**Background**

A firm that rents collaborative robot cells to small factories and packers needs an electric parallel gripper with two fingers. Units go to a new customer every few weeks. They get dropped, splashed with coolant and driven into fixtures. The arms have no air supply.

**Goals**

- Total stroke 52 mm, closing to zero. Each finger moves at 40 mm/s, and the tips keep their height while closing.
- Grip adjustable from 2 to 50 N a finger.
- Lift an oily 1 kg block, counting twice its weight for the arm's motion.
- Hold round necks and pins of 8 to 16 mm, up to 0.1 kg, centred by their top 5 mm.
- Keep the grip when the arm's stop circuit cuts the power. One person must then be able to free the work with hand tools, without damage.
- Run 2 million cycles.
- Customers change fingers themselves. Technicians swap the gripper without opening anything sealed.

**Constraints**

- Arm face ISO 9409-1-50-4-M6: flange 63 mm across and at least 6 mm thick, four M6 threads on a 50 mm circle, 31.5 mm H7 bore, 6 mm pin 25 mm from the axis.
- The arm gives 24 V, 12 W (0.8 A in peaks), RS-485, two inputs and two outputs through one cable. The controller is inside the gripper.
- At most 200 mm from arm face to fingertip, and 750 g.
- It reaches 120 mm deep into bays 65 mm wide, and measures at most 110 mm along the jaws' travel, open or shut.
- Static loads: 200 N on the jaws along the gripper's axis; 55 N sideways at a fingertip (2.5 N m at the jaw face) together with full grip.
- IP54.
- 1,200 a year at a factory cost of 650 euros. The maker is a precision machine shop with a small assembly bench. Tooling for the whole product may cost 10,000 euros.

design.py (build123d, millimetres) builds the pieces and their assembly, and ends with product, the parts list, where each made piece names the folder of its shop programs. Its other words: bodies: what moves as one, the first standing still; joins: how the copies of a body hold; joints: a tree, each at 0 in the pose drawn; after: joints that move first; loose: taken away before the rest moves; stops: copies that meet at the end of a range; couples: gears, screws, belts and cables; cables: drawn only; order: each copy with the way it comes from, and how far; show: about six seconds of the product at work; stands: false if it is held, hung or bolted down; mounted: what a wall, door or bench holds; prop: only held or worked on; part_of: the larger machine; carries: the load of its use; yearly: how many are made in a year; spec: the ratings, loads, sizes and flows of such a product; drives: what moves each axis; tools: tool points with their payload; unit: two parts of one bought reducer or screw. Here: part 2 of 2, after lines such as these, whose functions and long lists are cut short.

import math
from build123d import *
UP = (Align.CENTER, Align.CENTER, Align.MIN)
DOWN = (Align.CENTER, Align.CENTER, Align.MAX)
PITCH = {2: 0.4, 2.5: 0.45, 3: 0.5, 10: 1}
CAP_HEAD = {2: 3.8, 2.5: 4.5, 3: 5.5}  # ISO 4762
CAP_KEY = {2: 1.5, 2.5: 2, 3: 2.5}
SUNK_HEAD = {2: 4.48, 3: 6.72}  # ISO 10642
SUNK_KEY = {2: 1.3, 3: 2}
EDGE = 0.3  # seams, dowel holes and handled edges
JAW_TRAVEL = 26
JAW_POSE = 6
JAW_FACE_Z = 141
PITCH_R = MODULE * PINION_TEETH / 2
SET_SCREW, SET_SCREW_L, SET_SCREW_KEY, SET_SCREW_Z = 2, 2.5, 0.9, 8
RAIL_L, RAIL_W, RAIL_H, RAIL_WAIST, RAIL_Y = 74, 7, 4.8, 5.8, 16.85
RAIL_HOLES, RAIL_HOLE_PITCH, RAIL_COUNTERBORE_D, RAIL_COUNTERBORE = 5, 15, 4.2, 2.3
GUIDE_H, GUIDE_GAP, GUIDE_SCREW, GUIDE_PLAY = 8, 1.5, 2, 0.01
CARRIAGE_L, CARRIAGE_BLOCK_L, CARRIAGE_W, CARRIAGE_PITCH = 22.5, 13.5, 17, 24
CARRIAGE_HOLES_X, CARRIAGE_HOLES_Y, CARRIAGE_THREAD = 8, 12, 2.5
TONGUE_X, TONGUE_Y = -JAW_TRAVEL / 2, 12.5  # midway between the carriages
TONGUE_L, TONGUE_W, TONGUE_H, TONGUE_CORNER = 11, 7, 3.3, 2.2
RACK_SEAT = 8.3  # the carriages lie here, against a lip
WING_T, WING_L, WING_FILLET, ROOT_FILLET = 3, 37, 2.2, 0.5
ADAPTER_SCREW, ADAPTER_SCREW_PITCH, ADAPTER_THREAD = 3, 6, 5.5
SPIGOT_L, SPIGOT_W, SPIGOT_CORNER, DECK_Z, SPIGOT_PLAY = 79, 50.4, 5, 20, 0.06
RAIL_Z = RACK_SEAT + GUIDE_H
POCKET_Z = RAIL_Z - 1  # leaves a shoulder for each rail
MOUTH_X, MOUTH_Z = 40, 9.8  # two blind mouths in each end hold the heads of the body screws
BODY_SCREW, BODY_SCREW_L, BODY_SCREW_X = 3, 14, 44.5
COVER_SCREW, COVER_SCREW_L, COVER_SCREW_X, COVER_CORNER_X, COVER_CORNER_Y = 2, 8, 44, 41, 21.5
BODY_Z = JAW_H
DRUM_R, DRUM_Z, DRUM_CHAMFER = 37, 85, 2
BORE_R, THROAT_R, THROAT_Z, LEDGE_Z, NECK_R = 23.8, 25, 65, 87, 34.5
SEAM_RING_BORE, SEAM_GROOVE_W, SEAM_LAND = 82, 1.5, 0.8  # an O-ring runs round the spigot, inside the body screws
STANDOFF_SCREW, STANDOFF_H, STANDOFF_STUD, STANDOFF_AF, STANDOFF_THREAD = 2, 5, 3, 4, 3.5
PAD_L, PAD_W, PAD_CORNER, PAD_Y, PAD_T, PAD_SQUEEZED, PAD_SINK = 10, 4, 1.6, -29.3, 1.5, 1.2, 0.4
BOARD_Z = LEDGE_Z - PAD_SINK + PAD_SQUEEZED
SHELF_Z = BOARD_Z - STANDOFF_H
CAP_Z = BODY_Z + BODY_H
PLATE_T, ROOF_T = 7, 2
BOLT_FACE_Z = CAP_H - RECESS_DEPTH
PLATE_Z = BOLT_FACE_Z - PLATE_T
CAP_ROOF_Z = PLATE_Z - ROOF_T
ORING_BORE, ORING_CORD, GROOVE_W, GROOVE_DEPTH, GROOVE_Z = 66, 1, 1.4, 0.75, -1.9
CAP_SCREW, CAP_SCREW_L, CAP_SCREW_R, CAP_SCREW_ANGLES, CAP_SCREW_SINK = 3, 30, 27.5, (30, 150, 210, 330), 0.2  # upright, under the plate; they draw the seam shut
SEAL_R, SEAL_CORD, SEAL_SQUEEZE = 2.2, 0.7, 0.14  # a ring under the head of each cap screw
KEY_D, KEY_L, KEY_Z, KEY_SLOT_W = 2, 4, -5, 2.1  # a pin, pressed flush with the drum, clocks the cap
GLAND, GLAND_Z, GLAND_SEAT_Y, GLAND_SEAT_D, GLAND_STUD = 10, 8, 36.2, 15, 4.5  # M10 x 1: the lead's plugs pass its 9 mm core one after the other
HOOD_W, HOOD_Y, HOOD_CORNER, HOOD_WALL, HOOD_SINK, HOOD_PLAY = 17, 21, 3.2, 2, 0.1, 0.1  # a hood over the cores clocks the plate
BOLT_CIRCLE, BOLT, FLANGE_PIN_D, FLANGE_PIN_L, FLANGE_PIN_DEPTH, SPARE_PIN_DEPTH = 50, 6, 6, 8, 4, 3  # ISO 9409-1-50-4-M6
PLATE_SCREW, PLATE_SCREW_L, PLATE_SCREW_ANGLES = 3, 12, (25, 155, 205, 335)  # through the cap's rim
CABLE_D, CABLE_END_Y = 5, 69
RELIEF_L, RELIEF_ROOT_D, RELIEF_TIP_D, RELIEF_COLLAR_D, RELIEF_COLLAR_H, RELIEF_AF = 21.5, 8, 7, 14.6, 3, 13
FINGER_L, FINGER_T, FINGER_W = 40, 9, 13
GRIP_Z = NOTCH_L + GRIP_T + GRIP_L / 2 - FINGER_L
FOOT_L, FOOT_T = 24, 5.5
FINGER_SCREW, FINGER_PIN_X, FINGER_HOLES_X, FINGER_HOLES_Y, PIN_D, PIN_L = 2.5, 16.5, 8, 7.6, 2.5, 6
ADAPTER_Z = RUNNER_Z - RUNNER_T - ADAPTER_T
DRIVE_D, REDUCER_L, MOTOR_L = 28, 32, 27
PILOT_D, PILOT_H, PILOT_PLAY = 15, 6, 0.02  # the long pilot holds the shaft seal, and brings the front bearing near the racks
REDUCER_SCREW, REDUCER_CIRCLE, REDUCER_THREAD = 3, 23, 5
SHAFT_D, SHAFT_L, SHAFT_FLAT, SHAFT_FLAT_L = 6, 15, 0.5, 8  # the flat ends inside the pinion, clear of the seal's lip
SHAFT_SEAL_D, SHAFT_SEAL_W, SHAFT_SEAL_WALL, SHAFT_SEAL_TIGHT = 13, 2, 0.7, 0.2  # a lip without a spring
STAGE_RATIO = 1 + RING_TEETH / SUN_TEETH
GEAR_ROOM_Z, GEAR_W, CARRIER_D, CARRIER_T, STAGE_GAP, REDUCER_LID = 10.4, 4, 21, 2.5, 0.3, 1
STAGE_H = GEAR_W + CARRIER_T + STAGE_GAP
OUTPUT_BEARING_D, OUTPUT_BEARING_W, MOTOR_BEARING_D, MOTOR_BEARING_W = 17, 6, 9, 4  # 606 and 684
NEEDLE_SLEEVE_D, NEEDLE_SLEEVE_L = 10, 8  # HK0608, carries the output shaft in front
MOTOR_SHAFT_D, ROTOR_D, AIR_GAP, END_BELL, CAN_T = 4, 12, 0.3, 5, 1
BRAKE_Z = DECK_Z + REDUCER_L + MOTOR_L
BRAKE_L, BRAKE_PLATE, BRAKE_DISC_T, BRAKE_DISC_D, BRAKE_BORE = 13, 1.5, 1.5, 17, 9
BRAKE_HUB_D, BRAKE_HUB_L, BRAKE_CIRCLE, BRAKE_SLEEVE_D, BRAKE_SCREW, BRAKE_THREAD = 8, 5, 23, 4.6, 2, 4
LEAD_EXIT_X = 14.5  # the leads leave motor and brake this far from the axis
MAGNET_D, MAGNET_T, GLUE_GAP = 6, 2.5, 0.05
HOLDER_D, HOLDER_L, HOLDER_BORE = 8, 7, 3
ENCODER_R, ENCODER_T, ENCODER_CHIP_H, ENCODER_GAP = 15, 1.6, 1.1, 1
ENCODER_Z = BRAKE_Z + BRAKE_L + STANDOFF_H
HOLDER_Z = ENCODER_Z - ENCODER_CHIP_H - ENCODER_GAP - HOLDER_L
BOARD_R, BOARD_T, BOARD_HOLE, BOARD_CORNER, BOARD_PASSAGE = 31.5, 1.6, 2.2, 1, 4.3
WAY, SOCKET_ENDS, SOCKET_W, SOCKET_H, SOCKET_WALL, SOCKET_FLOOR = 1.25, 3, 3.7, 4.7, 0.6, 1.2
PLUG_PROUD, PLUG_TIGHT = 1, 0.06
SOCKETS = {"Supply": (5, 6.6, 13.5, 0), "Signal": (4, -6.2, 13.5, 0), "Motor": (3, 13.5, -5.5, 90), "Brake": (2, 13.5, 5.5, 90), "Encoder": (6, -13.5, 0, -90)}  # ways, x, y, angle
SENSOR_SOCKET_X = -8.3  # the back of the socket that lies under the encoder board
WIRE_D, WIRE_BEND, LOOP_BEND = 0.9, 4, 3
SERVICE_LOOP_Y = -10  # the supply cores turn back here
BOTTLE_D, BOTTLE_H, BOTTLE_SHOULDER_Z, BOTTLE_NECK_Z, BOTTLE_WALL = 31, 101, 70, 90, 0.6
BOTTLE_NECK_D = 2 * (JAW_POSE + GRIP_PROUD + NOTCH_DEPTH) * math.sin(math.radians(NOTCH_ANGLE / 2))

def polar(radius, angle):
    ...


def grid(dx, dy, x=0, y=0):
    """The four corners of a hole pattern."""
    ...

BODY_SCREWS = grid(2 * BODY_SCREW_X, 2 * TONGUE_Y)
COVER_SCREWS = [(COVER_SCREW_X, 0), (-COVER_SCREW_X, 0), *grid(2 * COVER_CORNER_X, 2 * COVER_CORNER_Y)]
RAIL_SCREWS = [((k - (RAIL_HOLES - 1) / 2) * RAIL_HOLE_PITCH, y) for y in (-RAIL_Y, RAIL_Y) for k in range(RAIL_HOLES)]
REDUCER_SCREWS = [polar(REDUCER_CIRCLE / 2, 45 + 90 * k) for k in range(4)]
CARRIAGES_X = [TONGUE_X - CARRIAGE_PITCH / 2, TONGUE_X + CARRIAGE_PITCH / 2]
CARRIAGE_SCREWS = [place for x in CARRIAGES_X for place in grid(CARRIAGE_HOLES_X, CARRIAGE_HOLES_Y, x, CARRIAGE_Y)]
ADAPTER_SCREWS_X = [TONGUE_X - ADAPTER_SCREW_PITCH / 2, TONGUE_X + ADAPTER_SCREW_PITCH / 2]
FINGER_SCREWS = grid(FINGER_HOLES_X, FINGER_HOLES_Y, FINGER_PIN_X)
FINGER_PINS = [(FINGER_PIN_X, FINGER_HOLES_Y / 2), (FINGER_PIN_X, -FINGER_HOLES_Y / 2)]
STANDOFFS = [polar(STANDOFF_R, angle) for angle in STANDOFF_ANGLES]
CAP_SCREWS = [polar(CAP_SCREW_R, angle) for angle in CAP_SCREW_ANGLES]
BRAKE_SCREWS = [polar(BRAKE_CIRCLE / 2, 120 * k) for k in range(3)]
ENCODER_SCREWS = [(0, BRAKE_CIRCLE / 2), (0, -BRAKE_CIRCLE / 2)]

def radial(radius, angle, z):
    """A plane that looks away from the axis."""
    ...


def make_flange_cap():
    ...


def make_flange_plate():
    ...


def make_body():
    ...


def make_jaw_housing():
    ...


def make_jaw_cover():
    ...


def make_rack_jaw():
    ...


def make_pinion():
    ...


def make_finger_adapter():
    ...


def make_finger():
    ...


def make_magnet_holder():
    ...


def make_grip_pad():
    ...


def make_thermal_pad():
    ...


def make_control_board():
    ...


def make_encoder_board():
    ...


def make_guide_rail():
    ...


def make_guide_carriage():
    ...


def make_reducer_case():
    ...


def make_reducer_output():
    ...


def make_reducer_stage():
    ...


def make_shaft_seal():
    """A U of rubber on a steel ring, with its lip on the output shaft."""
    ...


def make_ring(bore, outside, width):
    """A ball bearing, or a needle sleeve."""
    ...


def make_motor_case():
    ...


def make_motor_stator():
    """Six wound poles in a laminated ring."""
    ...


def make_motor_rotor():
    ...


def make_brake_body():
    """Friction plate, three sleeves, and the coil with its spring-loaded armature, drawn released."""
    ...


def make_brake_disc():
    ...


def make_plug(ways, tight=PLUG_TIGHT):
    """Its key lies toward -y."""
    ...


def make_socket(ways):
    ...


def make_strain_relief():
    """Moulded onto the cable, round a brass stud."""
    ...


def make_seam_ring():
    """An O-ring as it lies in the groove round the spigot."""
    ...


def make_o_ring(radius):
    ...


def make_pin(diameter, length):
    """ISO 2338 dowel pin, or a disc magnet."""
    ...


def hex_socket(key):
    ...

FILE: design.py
def make_cap_screw(size, length):
    with BuildPart() as screw:
        Cylinder(CAP_HEAD[size] / 2, size, align=UP)
        Cylinder(size / 2, length, align=DOWN)
        chamfer(screw.edges().group_by(Axis.Z)[0] + screw.edges().group_by(Axis.Z)[-1], size / 10)
        with Locations((0, 0, size)):
            add(hex_socket(CAP_KEY[size]), mode=Mode.SUBTRACT)
    return screw.part


def make_countersunk_screw(size, length):
    with BuildPart() as screw:
        Cone(size / 2, SUNK_HEAD[size] / 2, (SUNK_HEAD[size] - size) / 2, align=DOWN)
        Cylinder(size / 2, length, align=DOWN)
        chamfer(screw.edges().group_by(Axis.Z)[0], size / 10)
        add(hex_socket(SUNK_KEY[size]), mode=Mode.SUBTRACT)
    return screw.part


def make_screw_seal():
    """Lies in the cone of a cap screw's head."""
    with BuildPart() as seal:
        with Locations((0, 0, SEAL_R - SUNK_HEAD[CAP_SCREW] / 2 + (SEAL_CORD / 2 - SEAL_SQUEEZE) * math.sqrt(2))):
            Torus(SEAL_R, SEAL_CORD / 2)
    return seal.part


def make_sealing_screw():
    with BuildPart() as screw:
        add(make_countersunk_screw(CAP_SCREW, CAP_SCREW_L))
        add(make_screw_seal(), mode=Mode.SUBTRACT)
    return screw.part


def make_set_screw():
    with BuildPart() as screw:
        Cylinder(SET_SCREW / 2, SET_SCREW_L, align=DOWN)
        chamfer(screw.edges().group_by(Axis.Z)[0], EDGE)
        add(hex_socket(SET_SCREW_KEY), mode=Mode.SUBTRACT)
    return screw.part


def make_standoff():
    with BuildPart() as standoff:
        with BuildSketch():
            RegularPolygon(STANDOFF_AF / 2, 6, major_radius=False)
        extrude(amount=STANDOFF_H)
        Cylinder(STANDOFF_SCREW / 2, STANDOFF_STUD, align=DOWN)
        chamfer(standoff.edges().group_by(Axis.Z)[0], EDGE)
        with Locations((0, 0, STANDOFF_H)):
            Cylinder(STANDOFF_SCREW / 2, STANDOFF_THREAD, align=DOWN, mode=Mode.SUBTRACT)
    return standoff.part


def make_bottle():
    with BuildPart() as bottle:
        for wall, mode in ((0, Mode.ADD), (BOTTLE_WALL, Mode.SUBTRACT)):
            body, neck = BOTTLE_D / 2 - wall, BOTTLE_NECK_D / 2 - wall
            with BuildSketch(Plane.XZ) as profile:
                Polygon((0, wall), (body, wall), (body, BOTTLE_SHOULDER_Z), (neck, BOTTLE_NECK_Z), (neck, BOTTLE_H), (0, BOTTLE_H), align=None)
                for height, radius in ((wall, neck / 2), (BOTTLE_SHOULDER_Z, BOTTLE_D - wall)):
                    fillet(profile.vertices().sort_by_distance((body, height, 0))[0], radius)
            revolve(axis=Axis.Z, mode=mode)
    return bottle.part


# Places

def at(x=0, y=0, z=0, turn=0):
    """A place measured from the middle of the jaw face."""
    return Location((x, y, JAW_FACE_Z + z), turn)


def point(x, y, z):
    return [x, y, JAW_FACE_Z + z]


FLIP = Rot(X=180)
JAWS = [at(turn=turn) * Pos(JAW_POSE, 0, 0) for turn in (0, 180)]  # right, left: origin on the gripping face
PINION_TURN = math.degrees(JAW_POSE / PITCH_R)
PINION_Z = TONGUE_H
MOTOR_Z = DECK_Z + REDUCER_L
BOARD_TOP = BODY_Z + BOARD_Z + BOARD_T
BOARD_SOCKETS = {name: at(x, y, BOARD_TOP, turn) for name, (_, x, y, turn) in SOCKETS.items()}
SENSOR_SOCKET = at(SENSOR_SOCKET_X, 0, ENCODER_Z - SOCKET_W / 2) * Location(Plane((0, 0, 0), x_dir=(0, -1, 0), z_dir=(-1, 0, 0)))
CAP_SCREW_SEATS = [at(x, y, CAP_Z + PLATE_Z - CAP_SCREW_SINK) for x, y in CAP_SCREWS]
SEATED = Pos(0, 0, SOCKET_FLOOR)

if __name__ == "__main__":
    rail, carriage, rack_jaw, adapter, finger, grip_pad = make_guide_rail(), make_guide_carriage(), make_rack_jaw(), make_finger_adapter(), make_finger(), make_grip_pad()
    stage, standoff, pin = make_reducer_stage(), make_standoff(), make_pin(PIN_D, PIN_L)
    motor_bearing = make_ring(MOTOR_SHAFT_D, MOTOR_BEARING_D, MOTOR_BEARING_W)
    rail_screw, carriage_screw, board_screw, brake_screw = (make_cap_screw(2, length) for length in (6, 5, 4, 16))
    adapter_screw, finger_screw = make_cap_screw(ADAPTER_SCREW, 10), make_cap_screw(FINGER_SCREW, 10)
    reducer_screw, cover_screw, plate_screw = (make_countersunk_screw(*size) for size in ((REDUCER_SCREW, 8), (COVER_SCREW, COVER_SCREW_L), (PLATE_SCREW, PLATE_SCREW_L)))
    body_screw, cap_screw, screw_seal = make_cap_screw(BODY_SCREW, BODY_SCREW_L), make_sealing_screw(), make_screw_seal()
    sockets, plugs = ({name: make(ways) for name, (ways, *_) in SOCKETS.items()} for make in (make_socket, make_plug))
    assembly = Compound(children=[
        at() * make_jaw_housing(),  # Jaw housing-1
        at() * make_jaw_cover(),  # Jaw cover-1
        at(z=BODY_Z) * make_body(),  # Body-1
        at(z=CAP_Z) * make_flange_cap(),  # Flange cap-1
        at(z=CAP_Z + PLATE_Z) * make_flange_plate(),  # Flange plate-1
        *[at(0, y, RAIL_Z) * FLIP * rail for y in (-RAIL_Y, RAIL_Y)],  # Guide rail
        *[jaw * Pos(x, -RAIL_Y, RAIL_Z) * FLIP * carriage for jaw in JAWS for x in CARRIAGES_X],  # Guide carriage
        *[jaw * Pos(0, -TONGUE_Y, 0) * rack_jaw for jaw in JAWS],  # Rack jaw
        *[jaw * Pos(0, 0, ADAPTER_Z) * adapter for jaw in JAWS],  # Finger adapter
        *[jaw * Pos(0, 0, ADAPTER_Z) * finger for jaw in JAWS],  # Finger
        *[jaw * Pos(0, 0, ADAPTER_Z + GRIP_Z) * Rot(Y=90) * grip_pad for jaw in JAWS],  # Grip pad
        at(z=PINION_Z, turn=PINION_TURN) * make_pinion(),  # Pinion-1
        at(z=PINION_Z, turn=PINION_TURN) * Location(radial(SHAFT_D / 2 - SHAFT_FLAT + SET_SCREW_L, 0, SET_SCREW_Z)) * make_set_screw(),  # Set screw-1
        at(z=DECK_Z) * make_reducer_case(),  # Reducer case-1
        at(z=DECK_Z, turn=PINION_TURN) * make_reducer_output(),  # Reducer output-1
        at(z=DECK_Z + GEAR_ROOM_Z + STAGE_GAP + STAGE_H) * stage,  # Second stage-1
        at(z=DECK_Z + GEAR_ROOM_Z + STAGE_GAP + 2 * STAGE_H) * stage,  # First stage-1
        at(z=DECK_Z + GEAR_ROOM_Z - OUTPUT_BEARING_W) * make_ring(SHAFT_D, OUTPUT_BEARING_D, OUTPUT_BEARING_W),  # Output bearing-1
        at(z=DECK_Z + SHAFT_SEAL_W - PILOT_H) * make_ring(SHAFT_D, NEEDLE_SLEEVE_D, NEEDLE_SLEEVE_L),  # Needle sleeve-1
        at(z=DECK_Z - PILOT_H) * make_shaft_seal(),  # Shaft seal-1
        at(z=MOTOR_Z) * make_motor_case(),  # Motor case-1
        at(z=MOTOR_Z + END_BELL) * make_motor_stator(),  # Motor stator-1
        at(z=MOTOR_Z) * make_motor_rotor(),  # Motor rotor-1
        *[at(z=z) * motor_bearing for z in (MOTOR_Z, BRAKE_Z - MOTOR_BEARING_W)],  # Motor bearing
        at(z=BRAKE_Z) * make_brake_body(),  # Brake body-1
        at(z=BRAKE_Z + BRAKE_PLATE) * make_brake_disc(),  # Brake disc-1
        at(z=HOLDER_Z) * make_magnet_holder(),  # Magnet holder-1
        at(z=HOLDER_Z + HOLDER_L - MAGNET_T) * make_pin(MAGNET_D, MAGNET_T),  # Encoder magnet-1
        at(z=ENCODER_Z + ENCODER_T) * FLIP * make_encoder_board(),  # Encoder board-1
        at(z=BODY_Z + BOARD_Z) * make_control_board(),  # Control board-1
        at(0, PAD_Y, BODY_Z + BOARD_Z - (PAD_T + PAD_SQUEEZED) / 2) * make_thermal_pad(),  # Thermal pad-1
        BOARD_SOCKETS["Supply"] * sockets["Supply"],  # Supply socket-1
        BOARD_SOCKETS["Signal"] * sockets["Signal"],  # Signal socket-1
        BOARD_SOCKETS["Motor"] * sockets["Motor"],  # Motor socket-1
        BOARD_SOCKETS["Brake"] * sockets["Brake"],  # Brake socket-1
        BOARD_SOCKETS["Encoder"] * sockets["Encoder"],  # Encoder socket-1
        SENSOR_SOCKET * sockets["Encoder"],  # Sensor socket-1
        BOARD_SOCKETS["Supply"] * SEATED * plugs["Supply"],  # Supply plug-1
        BOARD_SOCKETS["Signal"] * SEATED * plugs["Signal"],  # Signal plug-1
        BOARD_SOCKETS["Motor"] * SEATED * plugs["Motor"],  # Motor plug-1
        BOARD_SOCKETS["Brake"] * SEATED * plugs["Brake"],  # Brake plug-1
        *[place * SEATED * plugs["Encoder"] for place in (BOARD_SOCKETS["Encoder"], SENSOR_SOCKET)],  # Encoder plug
        at(z=CAP_Z) * Location(radial(GLAND_SEAT_Y, 90, GLAND_Z)) * make_strain_relief(),  # Strain relief-1
        at(z=CAP_Z + GROOVE_Z) * make_o_ring(NECK_R - GROOVE_DEPTH / 2),  # O-ring-1
        at(z=CAP_Z) * Location(radial(GLAND_SEAT_Y + GROOVE_DEPTH / 2, 90, GLAND_Z)) * make_o_ring((GLAND + ORING_CORD) / 2),  # Gland O-ring-1
        at(z=BODY_Z + GROOVE_DEPTH / 2) * make_seam_ring(),  # Seam O-ring-1
        at(-BOLT_CIRCLE / 2, 0, CAP_Z + BOLT_FACE_Z - FLANGE_PIN_DEPTH) * make_pin(FLANGE_PIN_D, FLANGE_PIN_L),  # Flange pin-1
        at(z=CAP_Z) * Location(radial(DRUM_R - KEY_L, 90, KEY_Z)) * make_pin(KEY_D, KEY_L),  # Clocking pin-1
        *[jaw * Pos(x, y, ADAPTER_Z - PIN_L / 2) * pin for jaw in JAWS for x, y in FINGER_PINS],  # Finger pin
        *[at(x, y, BRAKE_Z + BRAKE_L) * standoff for x, y in ENCODER_SCREWS],  # Standoff
        *[at(x, y, BODY_Z + SHELF_Z) * standoff for x, y in STANDOFFS],  # Standoff
        *[at(x, y, ENCODER_Z + ENCODER_T) * board_screw for x, y in ENCODER_SCREWS],  # Board screw
        *[at(x, y, BOARD_TOP) * board_screw for x, y in STANDOFFS],  # Board screw
        *[at(x, y, BRAKE_Z + BRAKE_L) * brake_screw for x, y in BRAKE_SCREWS],  # Brake screw
        *[at(x, y, RAIL_Z - RAIL_H + RAIL_COUNTERBORE) * FLIP * rail_screw for x, y in RAIL_SCREWS],  # Rail screw
        *[jaw * Pos(x, y - TONGUE_Y, RACK_SEAT - WING_T) * FLIP * carriage_screw for jaw in JAWS for x, y in CARRIAGE_SCREWS],  # Carriage screw
        *[at(x, y, POCKET_Z) * FLIP * reducer_screw for x, y in REDUCER_SCREWS],  # Reducer screw
        *[at(x, y) * FLIP * cover_screw for x, y in COVER_SCREWS],  # Cover screw
        *[at(x, y, MOUTH_Z) * FLIP * body_screw for x, y in BODY_SCREWS],  # Body screw
        *[place * cap_screw for place in CAP_SCREW_SEATS],  # Cap screw
        *[place * screw_seal for place in CAP_SCREW_SEATS],  # Screw seal
        *[at(z=CAP_Z) * Location(radial(DRUM_R - CAP_SCREW_SINK, angle, PLATE_Z + PLATE_T / 2)) * plate_screw for angle in PLATE_SCREW_ANGLES],  # Plate screw
        *[jaw * Pos(x, -TONGUE_Y, ADAPTER_Z) * FLIP * adapter_screw for jaw in JAWS for x in ADAPTER_SCREWS_X],  # Adapter screw
        *[jaw * Pos(x, y, ADAPTER_Z - FOOT_T) * FLIP * finger_screw for jaw in JAWS for x, y in FINGER_SCREWS],  # Finger screw
        Location((0, 0, 0)) * make_bottle(),  # Bottle-1
    ])


def copies(name, first, last=None):
    """Copies first to last of a piece; with one number, all up to it."""
    return [f"{name}-{k}" for k in (range(first, last + 1) if last else range(1, first + 1))]


def share(name, count, k):
    """The copies of a piece that jaw k has."""
    return copies(name, count * (k - 1) + 1, count * k)


def jaw_copies(k):
    counts = {"Rack jaw": 1, "Guide carriage": 2, "Finger adapter": 1, "Finger": 1, "Grip pad": 1, "Carriage screw": 8, "Adapter screw": 2, "Finger pin": 2, "Finger screw": 4}
    return [copy for name, count in counts.items() for copy in share(name, count, k)]


def tapped(size, places, z, depth):
    return [{"male": False, "d": size, "pitch": PITCH[size], "from": [x, y, z], "to": [x, y, z + depth]} for x, y in places]


def ways(name):
    count = SOCKETS[name][0]
    return [(k - (count - 1) / 2) * WAY for k in range(count)]


def wire(colour, *stations):
    return {"d": WIRE_D, "finish": f"{colour} plastic", "through": [["frame", point(*place), way] for place, way in stations]}


def rising_leads(name, colours, start_x, start_z):
    """Wires that leave a unit sideways, rise through a notch in the control board and arch down into their plug."""
    _, x, y, _ = SOCKETS[name]
    side, top = math.copysign(1, x), BOARD_TOP + SOCKET_H + PLUG_PROUD
    rise = x + side * 2 * WIRE_BEND
    return [wire(colour, ((start_x, y + dy, start_z), [side, 0, 0]), ((rise - side * WIRE_BEND, y + dy, start_z), [side, 0, 0]),
                 ((rise, y + dy, start_z + WIRE_BEND), [0, 0, 1]), ((rise, y + dy, top + WIRE_BEND), [0, 0, 1]),
                 (((rise + x) / 2, y + dy, top + 2 * WIRE_BEND), [-side, 0, 0]), ((x, y + dy, top + WIRE_BEND), [0, 0, -1]), ((x, y + dy, top), [0, 0, -1]))
            for colour, dy in zip(colours, ways(name))]


def supply_cores(colours):
    """The cores fan out under the hood, and fold back to their two plugs: the cap lies beside the drum while they are plugged in."""
    ends = [(SOCKETS[name][1] + dx, SOCKETS[name][2]) for name in ("Signal", "Supply") for dx in ways(name)]
    top, inward, outward = BOARD_TOP + SOCKET_H + PLUG_PROUD, [0, -1, 0], [0, 1, 0]
    high = CAP_Z + CAP_ROOF_Z - WIRE_D
    low = high - 2 * LOOP_BEND
    return [wire(colour, ((dx / 2, GLAND_SEAT_Y - GLAND_STUD, CAP_Z + GLAND_Z + (-1) ** k * WIRE_D / 2), inward), ((dx, HOOD_Y + HOOD_WALL, high), inward), ((x, y - LOOP_BEND, high), inward),
                 ((x, SERVICE_LOOP_Y, high), inward), ((x, SERVICE_LOOP_Y - LOOP_BEND, high - LOOP_BEND), BELOW), ((x, SERVICE_LOOP_Y, low), outward),
                 ((x, y - LOOP_BEND, low), outward), ((x, y, low - LOOP_BEND), BELOW), ((x, y, top), BELOW))
            for k, (colour, (x, y)) in enumerate(zip(colours, ends)) for dx in [(k - len(ends) // 2) * WIRE_D]]


def rail_screws(holes, ends):
    """Fits the screws of those holes in both rails, with the two carriages of each pushed toward those ends."""
    reach, aside = (RAIL_L - CARRIAGE_L) / 2, {}
    parked = [-reach, reach] if ends[0] != ends[1] else sorted(ends[0] * (reach - k * CARRIAGE_L) for k in (0, 1))
    for k, side in ((1, 1), (2, -1)):
        for copy, x, to in zip(share("Guide carriage", 2, k), CARRIAGES_X, parked[::side]):
            aside[copy] = [to - side * (x + JAW_POSE), 0, 0]
    return {**step([f"Rail screw-{first + hole}" for first in (0, RAIL_HOLES) for hole in holes], BELOW, 30), "aside": aside}


def step(pieces, way=None, travel=20):
    return {"put": pieces, "from": way, "travel": travel} if way else {"put": pieces}


ABOVE, BELOW = [0, 0, 1], [0, 0, -1]
ANODISED = {"material": "aluminium 6061-T6", "finish": "black anodised"}
GEAR_MOTOR = "brushless planetary gear motor 28 mm, 24 V, 10 W, 0.7 A peak, 51:1, 1 N m, 2 N m in short peaks, sealed output with hardened shaft in HK0608 and 606, with rear shaft"
BRAKE = "spring-applied brake 0.02 N m, 24 V, 0.1 A, closes in 8 ms, bore 4, 28 x 13"
GUIDE = f"profile rail and carriage miniature 7, standard, {RAIL_L} long, 0.98 kN"
SEALING_SCREW = f"self-sealing countersunk socket screw M3 x {CAP_SCREW_L}, with its NBR ring"
GEAR_MOTOR_COPIES = ["Reducer case-1", "Reducer output-1", "Second stage-1", "First stage-1", "Output bearing-1", "Needle sleeve-1", "Shaft seal-1",
                     "Motor case-1", "Motor stator-1", "Motor rotor-1", *copies("Motor bearing", 2)]
LOCKED = [(["Set screw-1"], "Pinion-1"), (copies("Brake screw", 3), "Motor case-1"), (copies("Reducer screw", 4), "Reducer case-1"), (copies("Rail screw", 10), "Jaw housing-1"),
          (copies("Cover screw", 6), "Jaw housing-1"), (copies("Body screw", 4), "Body-1"), (copies("Cap screw", 4), "Body-1"), (copies("Plate screw", 4), "Flange plate-1"),
          *[(share("Carriage screw", 4, k), f"Guide carriage-{k}") for k in (1, 2, 3, 4)],
          *[(share(name, count, k), f"{into}-{k}") for k in (1, 2) for name, count, into in (("Adapter screw", 2, "Rack jaw"), ("Finger screw", 4, "Finger adapter"))]]
OPEN, SHUT = JAW_TRAVEL - JAW_POSE, -JAW_POSE
JAW_SPEED = 40  # mm a second


def screw(name):
    return {"bought": name, "finish": "blackened steel"}


def connector(kind, name, grams):
    return {"bought": f"PicoBlade 1.25 mm {kind}, {SOCKETS[name][0]} ways, 1 A", "material": "PA66", "finish": "#e8e2d0 plastic", "grams": grams}


product = {
    "name": "Electric parallel gripper",
    "yearly": 1200,
    "pieces": {
        "Flange cap": {"folder": "flange_cap", **ANODISED},
        "Flange plate": {"folder": "flange_plate", **ANODISED},
        "Body": {"folder": "body", **ANODISED},
        "Jaw housing": {"folder": "jaw_housing", **ANODISED},
        "Jaw cover": {"folder": "jaw_cover", **ANODISED},
        "Finger": {"folder": "finger", **ANODISED},
        "Finger adapter": {"folder": "finger_adapter", **ANODISED, "material": "aluminium 7075-T6"},
        "Rack jaw": {"folder": "rack_jaw", "material": "stainless steel 420", "finish": "stainless steel"},
        "Pinion": {"folder": "pinion", "material": "case-hardening steel 16MnCr5", "finish": "blackened steel"},
        "Magnet holder": {"folder": "magnet_holder", "material": "brass C360", "finish": "brass"},
        "Grip pad": {"folder": "grip_pad", "material": "rubber NBR", "finish": "black rubber"},
        "Thermal pad": {"folder": "thermal_pad", "material": "silicone", "finish": "grey silicone"},
        "Control board": {"folder": "control_board", "material": "FR4", "finish": "green"},
        "Encoder board": {"folder": "encoder_board", "material": "FR4", "finish": "green"},
        "Guide rail": {"bought": GUIDE, "material": "bearing steel", "finish": "ground steel", "grams": 16.3},
        "Guide carriage": {"bought": GUIDE, "material": "bearing steel", "finish": "ground steel", "grams": 10,
                           "threads": tapped(GUIDE_SCREW, grid(CARRIAGE_HOLES_X, CARRIAGE_HOLES_Y), GUIDE_H, -CARRIAGE_THREAD)},
        "Reducer case": {"bought": GEAR_MOTOR, "material": "steel", "finish": "steel", "grams": 76, "threads": tapped(REDUCER_SCREW, REDUCER_SCREWS, 0, REDUCER_THREAD)},
        "Reducer output": {"bought": GEAR_MOTOR, "material": "steel", "finish": "ground steel", "grams": 14},
        "Second stage": {"bought": GEAR_MOTOR, "material": "steel", "finish": "ground steel", "grams": 10},
        "First stage": {"bought": GEAR_MOTOR, "material": "steel with acetal planets", "finish": "ground steel", "grams": 8},
        "Output bearing": {"bought": GEAR_MOTOR, "material": "bearing steel", "finish": "ground steel", "grams": 6},
        "Needle sleeve": {"bought": GEAR_MOTOR, "material": "bearing steel", "finish": "ground steel", "grams": 2},
        "Shaft seal": {"bought": GEAR_MOTOR, "material": "rubber NBR", "finish": "black rubber", "grams": 0.3},
        "Motor case": {"bought": GEAR_MOTOR, "material": "aluminium", "finish": "aluminium", "grams": 15, "threads": tapped(BRAKE_SCREW, BRAKE_SCREWS, MOTOR_L, -BRAKE_THREAD)},
        "Motor stator": {"bought": GEAR_MOTOR, "material": "electrical steel and copper", "finish": "copper", "grams": 31},
        "Motor rotor": {"bought": GEAR_MOTOR, "material": "steel and neodymium", "finish": "steel", "grams": 15},
        "Motor bearing": {"bought": GEAR_MOTOR, "material": "bearing steel", "finish": "ground steel", "grams": 1},
        "Brake body": {"bought": BRAKE, "material": "steel", "finish": "zinc steel", "grams": 34, "threads": tapped(STANDOFF_SCREW, ENCODER_SCREWS, BRAKE_L, -BRAKE_THREAD)},
        "Brake disc": {"bought": BRAKE, "material": "steel hub with friction lining", "finish": "dark grey plastic", "grams": 2},
        "Encoder magnet": {"bought": "MAGNET 6x2.5"},  # magnetised across its diameter
        "Supply socket": connector("upright socket", "Supply", 0.2),
        "Signal socket": connector("upright socket", "Signal", 0.2),
        "Motor socket": connector("upright socket", "Motor", 0.2),
        "Brake socket": connector("upright socket", "Brake", 0.1),
        "Encoder socket": connector("upright socket", "Encoder", 0.3),
        "Sensor socket": connector("angled socket", "Encoder", 0.3),
        "Supply plug": connector("plug", "Supply", 0.1),
        "Signal plug": connector("plug", "Signal", 0.1),
        "Motor plug": connector("plug", "Motor", 0.1),
        "Brake plug": connector("plug", "Brake", 0.1),
        "Encoder plug": connector("plug", "Encoder", 0.2),
        "Strain relief": {"bought": "moulded cable gland M10 x 1 with strain relief, on a shielded 8-core cable of 5 mm", "material": "polyurethane on brass", "finish": "black plastic", "grams": 5,
                          "threads": [{"male": True, "d": GLAND, "pitch": PITCH[GLAND], "from": [0, 0, 0], "to": [0, 0, -GLAND_STUD]}]},
        "O-ring": {"bought": f"ORING {ORING_BORE}x{ORING_CORD}", "material": "rubber NBR"},
        "Gland O-ring": {"bought": f"ORING {GLAND}x{ORING_CORD}", "material": "rubber NBR"},
        "Seam O-ring": {"bought": f"O-ring {SEAM_RING_BORE} x {ORING_CORD}, laid in its groove", "material": "rubber NBR", "finish": "black rubber", "grams": 0.25},
        "Flange pin": {"bought": "ISO2338 6x8", "finish": "blackened steel"},
        "Clocking pin": {"bought": "ISO2338 2x4", "finish": "blackened steel"},
        "Finger pin": {"bought": "ISO2338 2.5x6"},
        "Standoff": {"bought": "male-female hexagon standoff M2 x 5 + 3, 4 across flats, brass", "material": "brass", "finish": "brass", "grams": 0.58,
                     "threads": [{"male": True, "d": STANDOFF_SCREW, "pitch": PITCH[STANDOFF_SCREW], "from": [0, 0, 0], "to": [0, 0, -STANDOFF_STUD]},
                                 *tapped(STANDOFF_SCREW, [(0, 0)], STANDOFF_H, -STANDOFF_THREAD)]},
        "Set screw": screw("ISO4026 M2x2.5"),
        "Board screw": screw("ISO4762 M2x4"),
        "Brake screw": screw("ISO4762 M2x16"),
        "Rail screw": screw("ISO4762 M2x6"),
        "Carriage screw": screw("ISO4762 M2x5"),
        "Reducer screw": screw("ISO10642 M3x8"),
        "Cover screw": screw("ISO10642 M2x8"),
        "Body screw": screw("ISO4762 M3x14"),
        "Cap screw": {**screw(SEALING_SCREW), "material": "steel", "grams": 1.5,
                      "threads": [{"male": True, "d": CAP_SCREW, "pitch": PITCH[CAP_SCREW], "from": [0, 0, (CAP_SCREW - SUNK_HEAD[CAP_SCREW]) / 2], "to": [0, 0, -CAP_SCREW_L]}]},
        "Screw seal": {"bought": SEALING_SCREW, "material": "rubber NBR", "finish": "black rubber", "grams": 0.01},
        "Plate screw": screw("ISO10642 M3x12"),
        "Adapter screw": screw("ISO4762 M3x10"),
        "Finger screw": screw("ISO4762 M2.5x10"),
        "Bottle": {"bought": "PET bottle 50 ml", "material": "PET", "finish": "clear", "grams": 7, "prop": True},
    },
    "bodies": {
        "frame": ["Flange plate-1"],
        "right jaw": jaw_copies(1),
        "left jaw": jaw_copies(2),
        "pinion": ["Pinion-1", "Set screw-1", "Reducer output-1"],
        "second stage": ["Second stage-1"],
        "first stage": ["First stage-1"],
        "rotor": ["Motor rotor-1", "Brake disc-1", "Magnet holder-1", "Encoder magnet-1"],
        "bottle": ["Bottle-1"],
    },
    "joins": [
        ["Flange pin-1", "Flange plate-1", "press"], ["Clocking pin-1", "Body-1", "press"],
        *[[pin, f"Finger adapter-{k}", "press"] for k in (1, 2) for pin in share("Finger pin", 2, k)],
        ["Pinion-1", "Reducer output-1", "glue"],  # retaining compound, beside the set screw
        ["Reducer case-1", "Jaw housing-1", "glue"],  # flange sealant round pilot and screws, which only seals
        *[[copy, into, "glue"] for screws, into in LOCKED for copy in screws],  # threadlocker, which a key undoes; it also seals the rail screws' holes
        ["Magnet holder-1", "Motor rotor-1", "glue"], ["Encoder magnet-1", "Magnet holder-1", "glue"],
        *[[f"Grip pad-{k}", f"Finger-{k}", "glue"] for k in (1, 2)],  # in pockets, whose walls take the shear
        *[[f"{name} socket-1", "Control board-1", "solder"] for name in SOCKETS], ["Sensor socket-1", "Encoder board-1", "solder"],
        *[[f"{name} plug-1", f"{name} socket-1", "press"] for name in SOCKETS], ["Encoder plug-2", "Sensor socket-1", "press"],  # friction locks, undone by hand
    ],
    "joints": [
        {"name": "right jaw", "type": "slide", "on": "frame", "moves": "right jaw", "at": point(0, -RAIL_Y, RAIL_Z - RAIL_H), "axis": [1, 0, 0], "range": [SHUT, OPEN]},
        {"name": "left jaw", "type": "slide", "on": "frame", "moves": "left jaw", "at": point(0, RAIL_Y, RAIL_Z - RAIL_H), "axis": [-1, 0, 0], "range": [SHUT, OPEN]},
        # The first and second stage have no bearing of their own: they float on their planets
        *[{"name": name, "type": "hinge", "on": "frame", "moves": name, "at": point(0, 0, z), "axis": ABOVE}
          for name, z in (("pinion", DECK_Z), ("second stage", DECK_Z + GEAR_ROOM_Z + 2 * STAGE_H), ("first stage", DECK_Z + GEAR_ROOM_Z + 3 * STAGE_H), ("rotor", MOTOR_Z))],
        {"name": "bottle", "type": "slide", "on": "frame", "moves": "bottle", "at": [0, 0, 0], "axis": [0, -1, 0], "range": [0, 2 * BOTTLE_D], "loose": True, "after": {"right jaw": OPEN}},
    ],
    "stops": [
        *[{"joint": joint, "at": OPEN, "between": [f"Rack jaw-{k}", "Jaw housing-1"]} for k, joint in ((1, "right jaw"), (2, "left jaw"))],
        *[{"joint": joint, "at": SHUT, "between": copies("Grip pad", 2)} for joint in ("right jaw", "left jaw")],
    ],
    # The power runs from the rotor through reducer and pinion to both jaws; the chain is listed from the right jaw back
    "couples": [
        {"follows": "pinion", "drive": "right jaw", "ratio": math.degrees(1 / PITCH_R), "between": ["Pinion-1", "Rack jaw-1"]},
        {"follows": "left jaw", "drive": "pinion", "ratio": math.radians(PITCH_R), "between": ["Rack jaw-2", "Pinion-1"]},
        {"follows": "second stage", "drive": "pinion", "ratio": STAGE_RATIO, "between": ["Second stage-1", "Reducer output-1"], "unit": True},
        {"follows": "first stage", "drive": "second stage", "ratio": STAGE_RATIO, "between": ["First stage-1", "Second stage-1"], "unit": True},
        {"follows": "rotor", "drive": "first stage", "ratio": STAGE_RATIO, "between": ["Motor rotor-1", "First stage-1"], "unit": True},
    ],
    # Force on each finger: 18 mN m (0.36 A) x 51 x 0.65 / (2 x 6 mm) = 50 N; at 0.5 A, where the controller limits it, 70 N
    # The last millimetre before the work is closed at 10 mm/s, so the rotor's inertia adds little to that force.
    # Pads: 2 x 50 N x 0.7 hold 70 N dry, and 40 N oiled (0.4), against 20 N for 1 kg at twice its weight.
    # Carriages (1.24 kN and 4.7 N m of roll each, static; 24 apart): safety 7.8 at the rated grip, 2.8 with the peak torque on one
    # finger alone, and 1.9 with the rated grip and the largest side load together at the tip.
    # Needle sleeve (1.3 kN static): the racks' forces cancel; with the peak torque on one finger it takes 425 N, and 790 N when
    # a push on one finger makes the brake slip. The ball bearing behind it (840 N static) then takes 513 N.
    "drives": [{"joint": "right jaw", "by": ["Motor stator-1", "Motor rotor-1"], "rated": 50, "peak": 70, "speed": JAW_SPEED, "brake": True}],
    "tools": [{"on": "Finger-1", "at": point(0, 0, ADAPTER_Z - FINGER_L), "payload_kg": 1}],
    # Supply: 24 V from the arm, 0.5 A rated and 0.8 A peak, through the 8-core cable, the supply plug, a slow 1 A fuse and a diode.
    # 3.3 V, 0.1 A: from the step-down converter on the control board, for controller, bus driver and encoder.
    # Motor: three-phase bridge with two shunts, good for 2.5 A and held to 0.5 A, three leads to the motor plug.
    # Brake: 24 V, 0.1 A, taken ahead of the reservoir; low-side switch with a 24 V Zener clamp, two leads to the brake plug.
    # Encoder: 14-bit magnetic sensor on SPI, six leads between the two encoder plugs.
    # Bus: RS-485, proof against 70 V, on the supply plug, which also takes the shield's drain wire.
    # Signal plug: two clamped 24 V inputs, and two sourcing (PNP) outputs that limit their current to 0.1 A.
    # Stop: the arm's stop circuit takes the 24 V away, and the brake closes in 8 ms. The 330 uF reservoir keeps the peak grip for
    # 16 ms (55 mJ from 20 to 8 V, at 3.4 W). The controller then stores the turn count, so it needs no homing run with work in the jaws.
    "cables": [
        # Only the stub is drawn: the cable runs on to the arm's tool socket
        {"d": CABLE_D, "finish": "black rubber", "through": [["frame", point(0, y, CAP_Z + GLAND_Z), [0, -1, 0]] for y in (CABLE_END_Y, GLAND_SEAT_Y + RELIEF_L, GLAND_SEAT_Y - GLAND_STUD)]},
        *supply_cores(("grey", "yellow", "brown", "white", "silver", "blue", "green", "black", "red")),
        *rising_leads("Motor", ("yellow", "green", "blue"), LEAD_EXIT_X, BRAKE_Z - END_BELL / 2),
        *rising_leads("Brake", ("red", "black"), LEAD_EXIT_X, BRAKE_Z + BRAKE_L - END_BELL / 2),
        *rising_leads("Encoder", ("blue", "green", "yellow", "white", "black", "red"), SENSOR_SOCKET_X - SOCKET_H - PLUG_PROUD, ENCODER_Z - SOCKET_W / 2),
    ],

    "order": [
        {"group": "encoder", "steps": [step(["Encoder board-1"]), step(["Sensor socket-1"], BELOW), step(["Encoder plug-2"], [-1, 0, 0])]},
        {"group": "drive", "steps": [
            step(GEAR_MOTOR_COPIES), step(["Brake body-1", "Brake disc-1"], ABOVE), step(copies("Brake screw", 3), ABOVE),
            step(["Magnet holder-1"], ABOVE), step(["Encoder magnet-1"], ABOVE), step(copies("Standoff", 2), ABOVE),
            step(["@encoder"], ABOVE), step(copies("Board screw", 2), ABOVE),
            step(["Pinion-1"], BELOW), step(["Set screw-1"], [*polar(1, PINION_TURN), 0])]},
        {"group": "body", "steps": [step(["Body-1"]), step(["Clocking pin-1"], [0, 1, 0]), step(copies("Standoff", 3, 5), ABOVE, 30), step(["Thermal pad-1"], ABOVE), step(["Seam O-ring-1"], BELOW)]},
        {"group": "controller", "steps": [step(["Control board-1"]), step([f"{name} socket-1" for name in SOCKETS], ABOVE)]},
        {"group": "gland", "steps": [step(["Strain relief-1"]), step(["Gland O-ring-1"], [0, -1, 0])]},
        {"group": "cap", "steps": [step(["Flange cap-1"]), step(["@gland"], [0, 1, 0]), step(["O-ring-1"], BELOW)]},  # the cap is spun onto the finished lead
        {"group": "plate", "steps": [step(["Flange plate-1"]), step(["Flange pin-1"], ABOVE)]},
        *[{"group": f"adapter {k}", "steps": [step([f"Finger adapter-{k}"]), step(share("Finger pin", 2, k), BELOW)]} for k in (1, 2)],
        *[{"group": f"finger {k}", "steps": [step([f"Finger-{k}"]), step([f"Grip pad-{k}"], [-side, 0, 0])]} for k, side in ((1, 1), (2, -1))],
        step(["Jaw housing-1"]),
        step(["@drive"], ABOVE, 30), step(copies("Reducer screw", 4), BELOW, 30),
        *[step([f"Guide rail-{k}", *share("Guide carriage", 2, k)], BELOW, 30) for k in (1, 2)],
        rail_screws((3,), (-1, 1)), rail_screws((4, 5), (-1, -1)), rail_screws((1, 2), (1, 1)),
        step(["Rack jaw-1"], BELOW), step(["Rack jaw-2"], BELOW), step(copies("Carriage screw", 16), BELOW),  # racks and rails take lithium grease
        step(["@body"], ABOVE, 100), step(copies("Body screw", 4), BELOW, 40),
        step(["Jaw cover-1"], BELOW), step(copies("Cover screw", 6), BELOW),
        step(["@controller"], ABOVE), step(copies("Board screw", 3, 5), ABOVE),
        step([f"{name} plug-1" for name in SOCKETS], ABOVE),  # each hangs on its leads; two come from the cap, which lies beside the drum meanwhile
        step(["@cap"], ABOVE, 30),
        *[step([f"Cap screw-{k}", f"Screw seal-{k}"], ABOVE, 50) for k in (1, 2, 3, 4)],
        step(["@adapter 1"], BELOW), step(["@adapter 2"], BELOW), step(copies("Adapter screw", 4), BELOW),
        step(["@finger 1"], BELOW), step(["@finger 2"], BELOW), step(copies("Finger screw", 8), BELOW, 50),
        step(["@plate"], ABOVE), *[step([f"Plate screw-{k}"], [*polar(1, angle), 0]) for k, angle in enumerate(PLATE_SCREW_ANGLES, 1)],
        step(["Bottle-1"], BELOW),
    ],
    "show": [
        {"move": {"right jaw": OPEN}, "seconds": 0.7},
        {"move": {"bottle": 2 * BOTTLE_D}, "seconds": 1},
        {"move": {"right jaw": SHUT}, "seconds": 1},
        {"move": {"right jaw": OPEN}, "seconds": 1},
        {"move": {"bottle": 0}, "seconds": 1},
        {"move": {"right jaw": 0}, "seconds": 1.3},
    ],
    "carries": [{"on": copies("Finger", 2), "newtons": 200}],
    "stands": False,
    "mounted": ["Flange plate-1"],  # by four M6 screws that belong to the arm; the four plate screws take the gripper off, and it stays shut
    "part_of": "collaborative robot arm",
    # IP54: O-rings, sealing screws and the reducer's shaft seal close the room of drive and boards; the runners shield racks and guides behind 0.2 mm gaps
    "spec": {"grams": 750, "volts": 24, "watts": 12, "ip": 54, "mates": [["Flange plate-1", "PCD 50"]],
             "loads": [{"on": "Finger-1", "newtons": 50, "way": [1, 0, 0], "at": point(JAW_POSE, 0, ADAPTER_Z - FINGER_L)},
                       {"on": "Finger-2", "newtons": 75, "way": [-50, 55, 0], "at": point(-JAW_POSE, 0, ADAPTER_Z - FINGER_L)}]},  # the grip together with the rated 2.5 N m about x
}
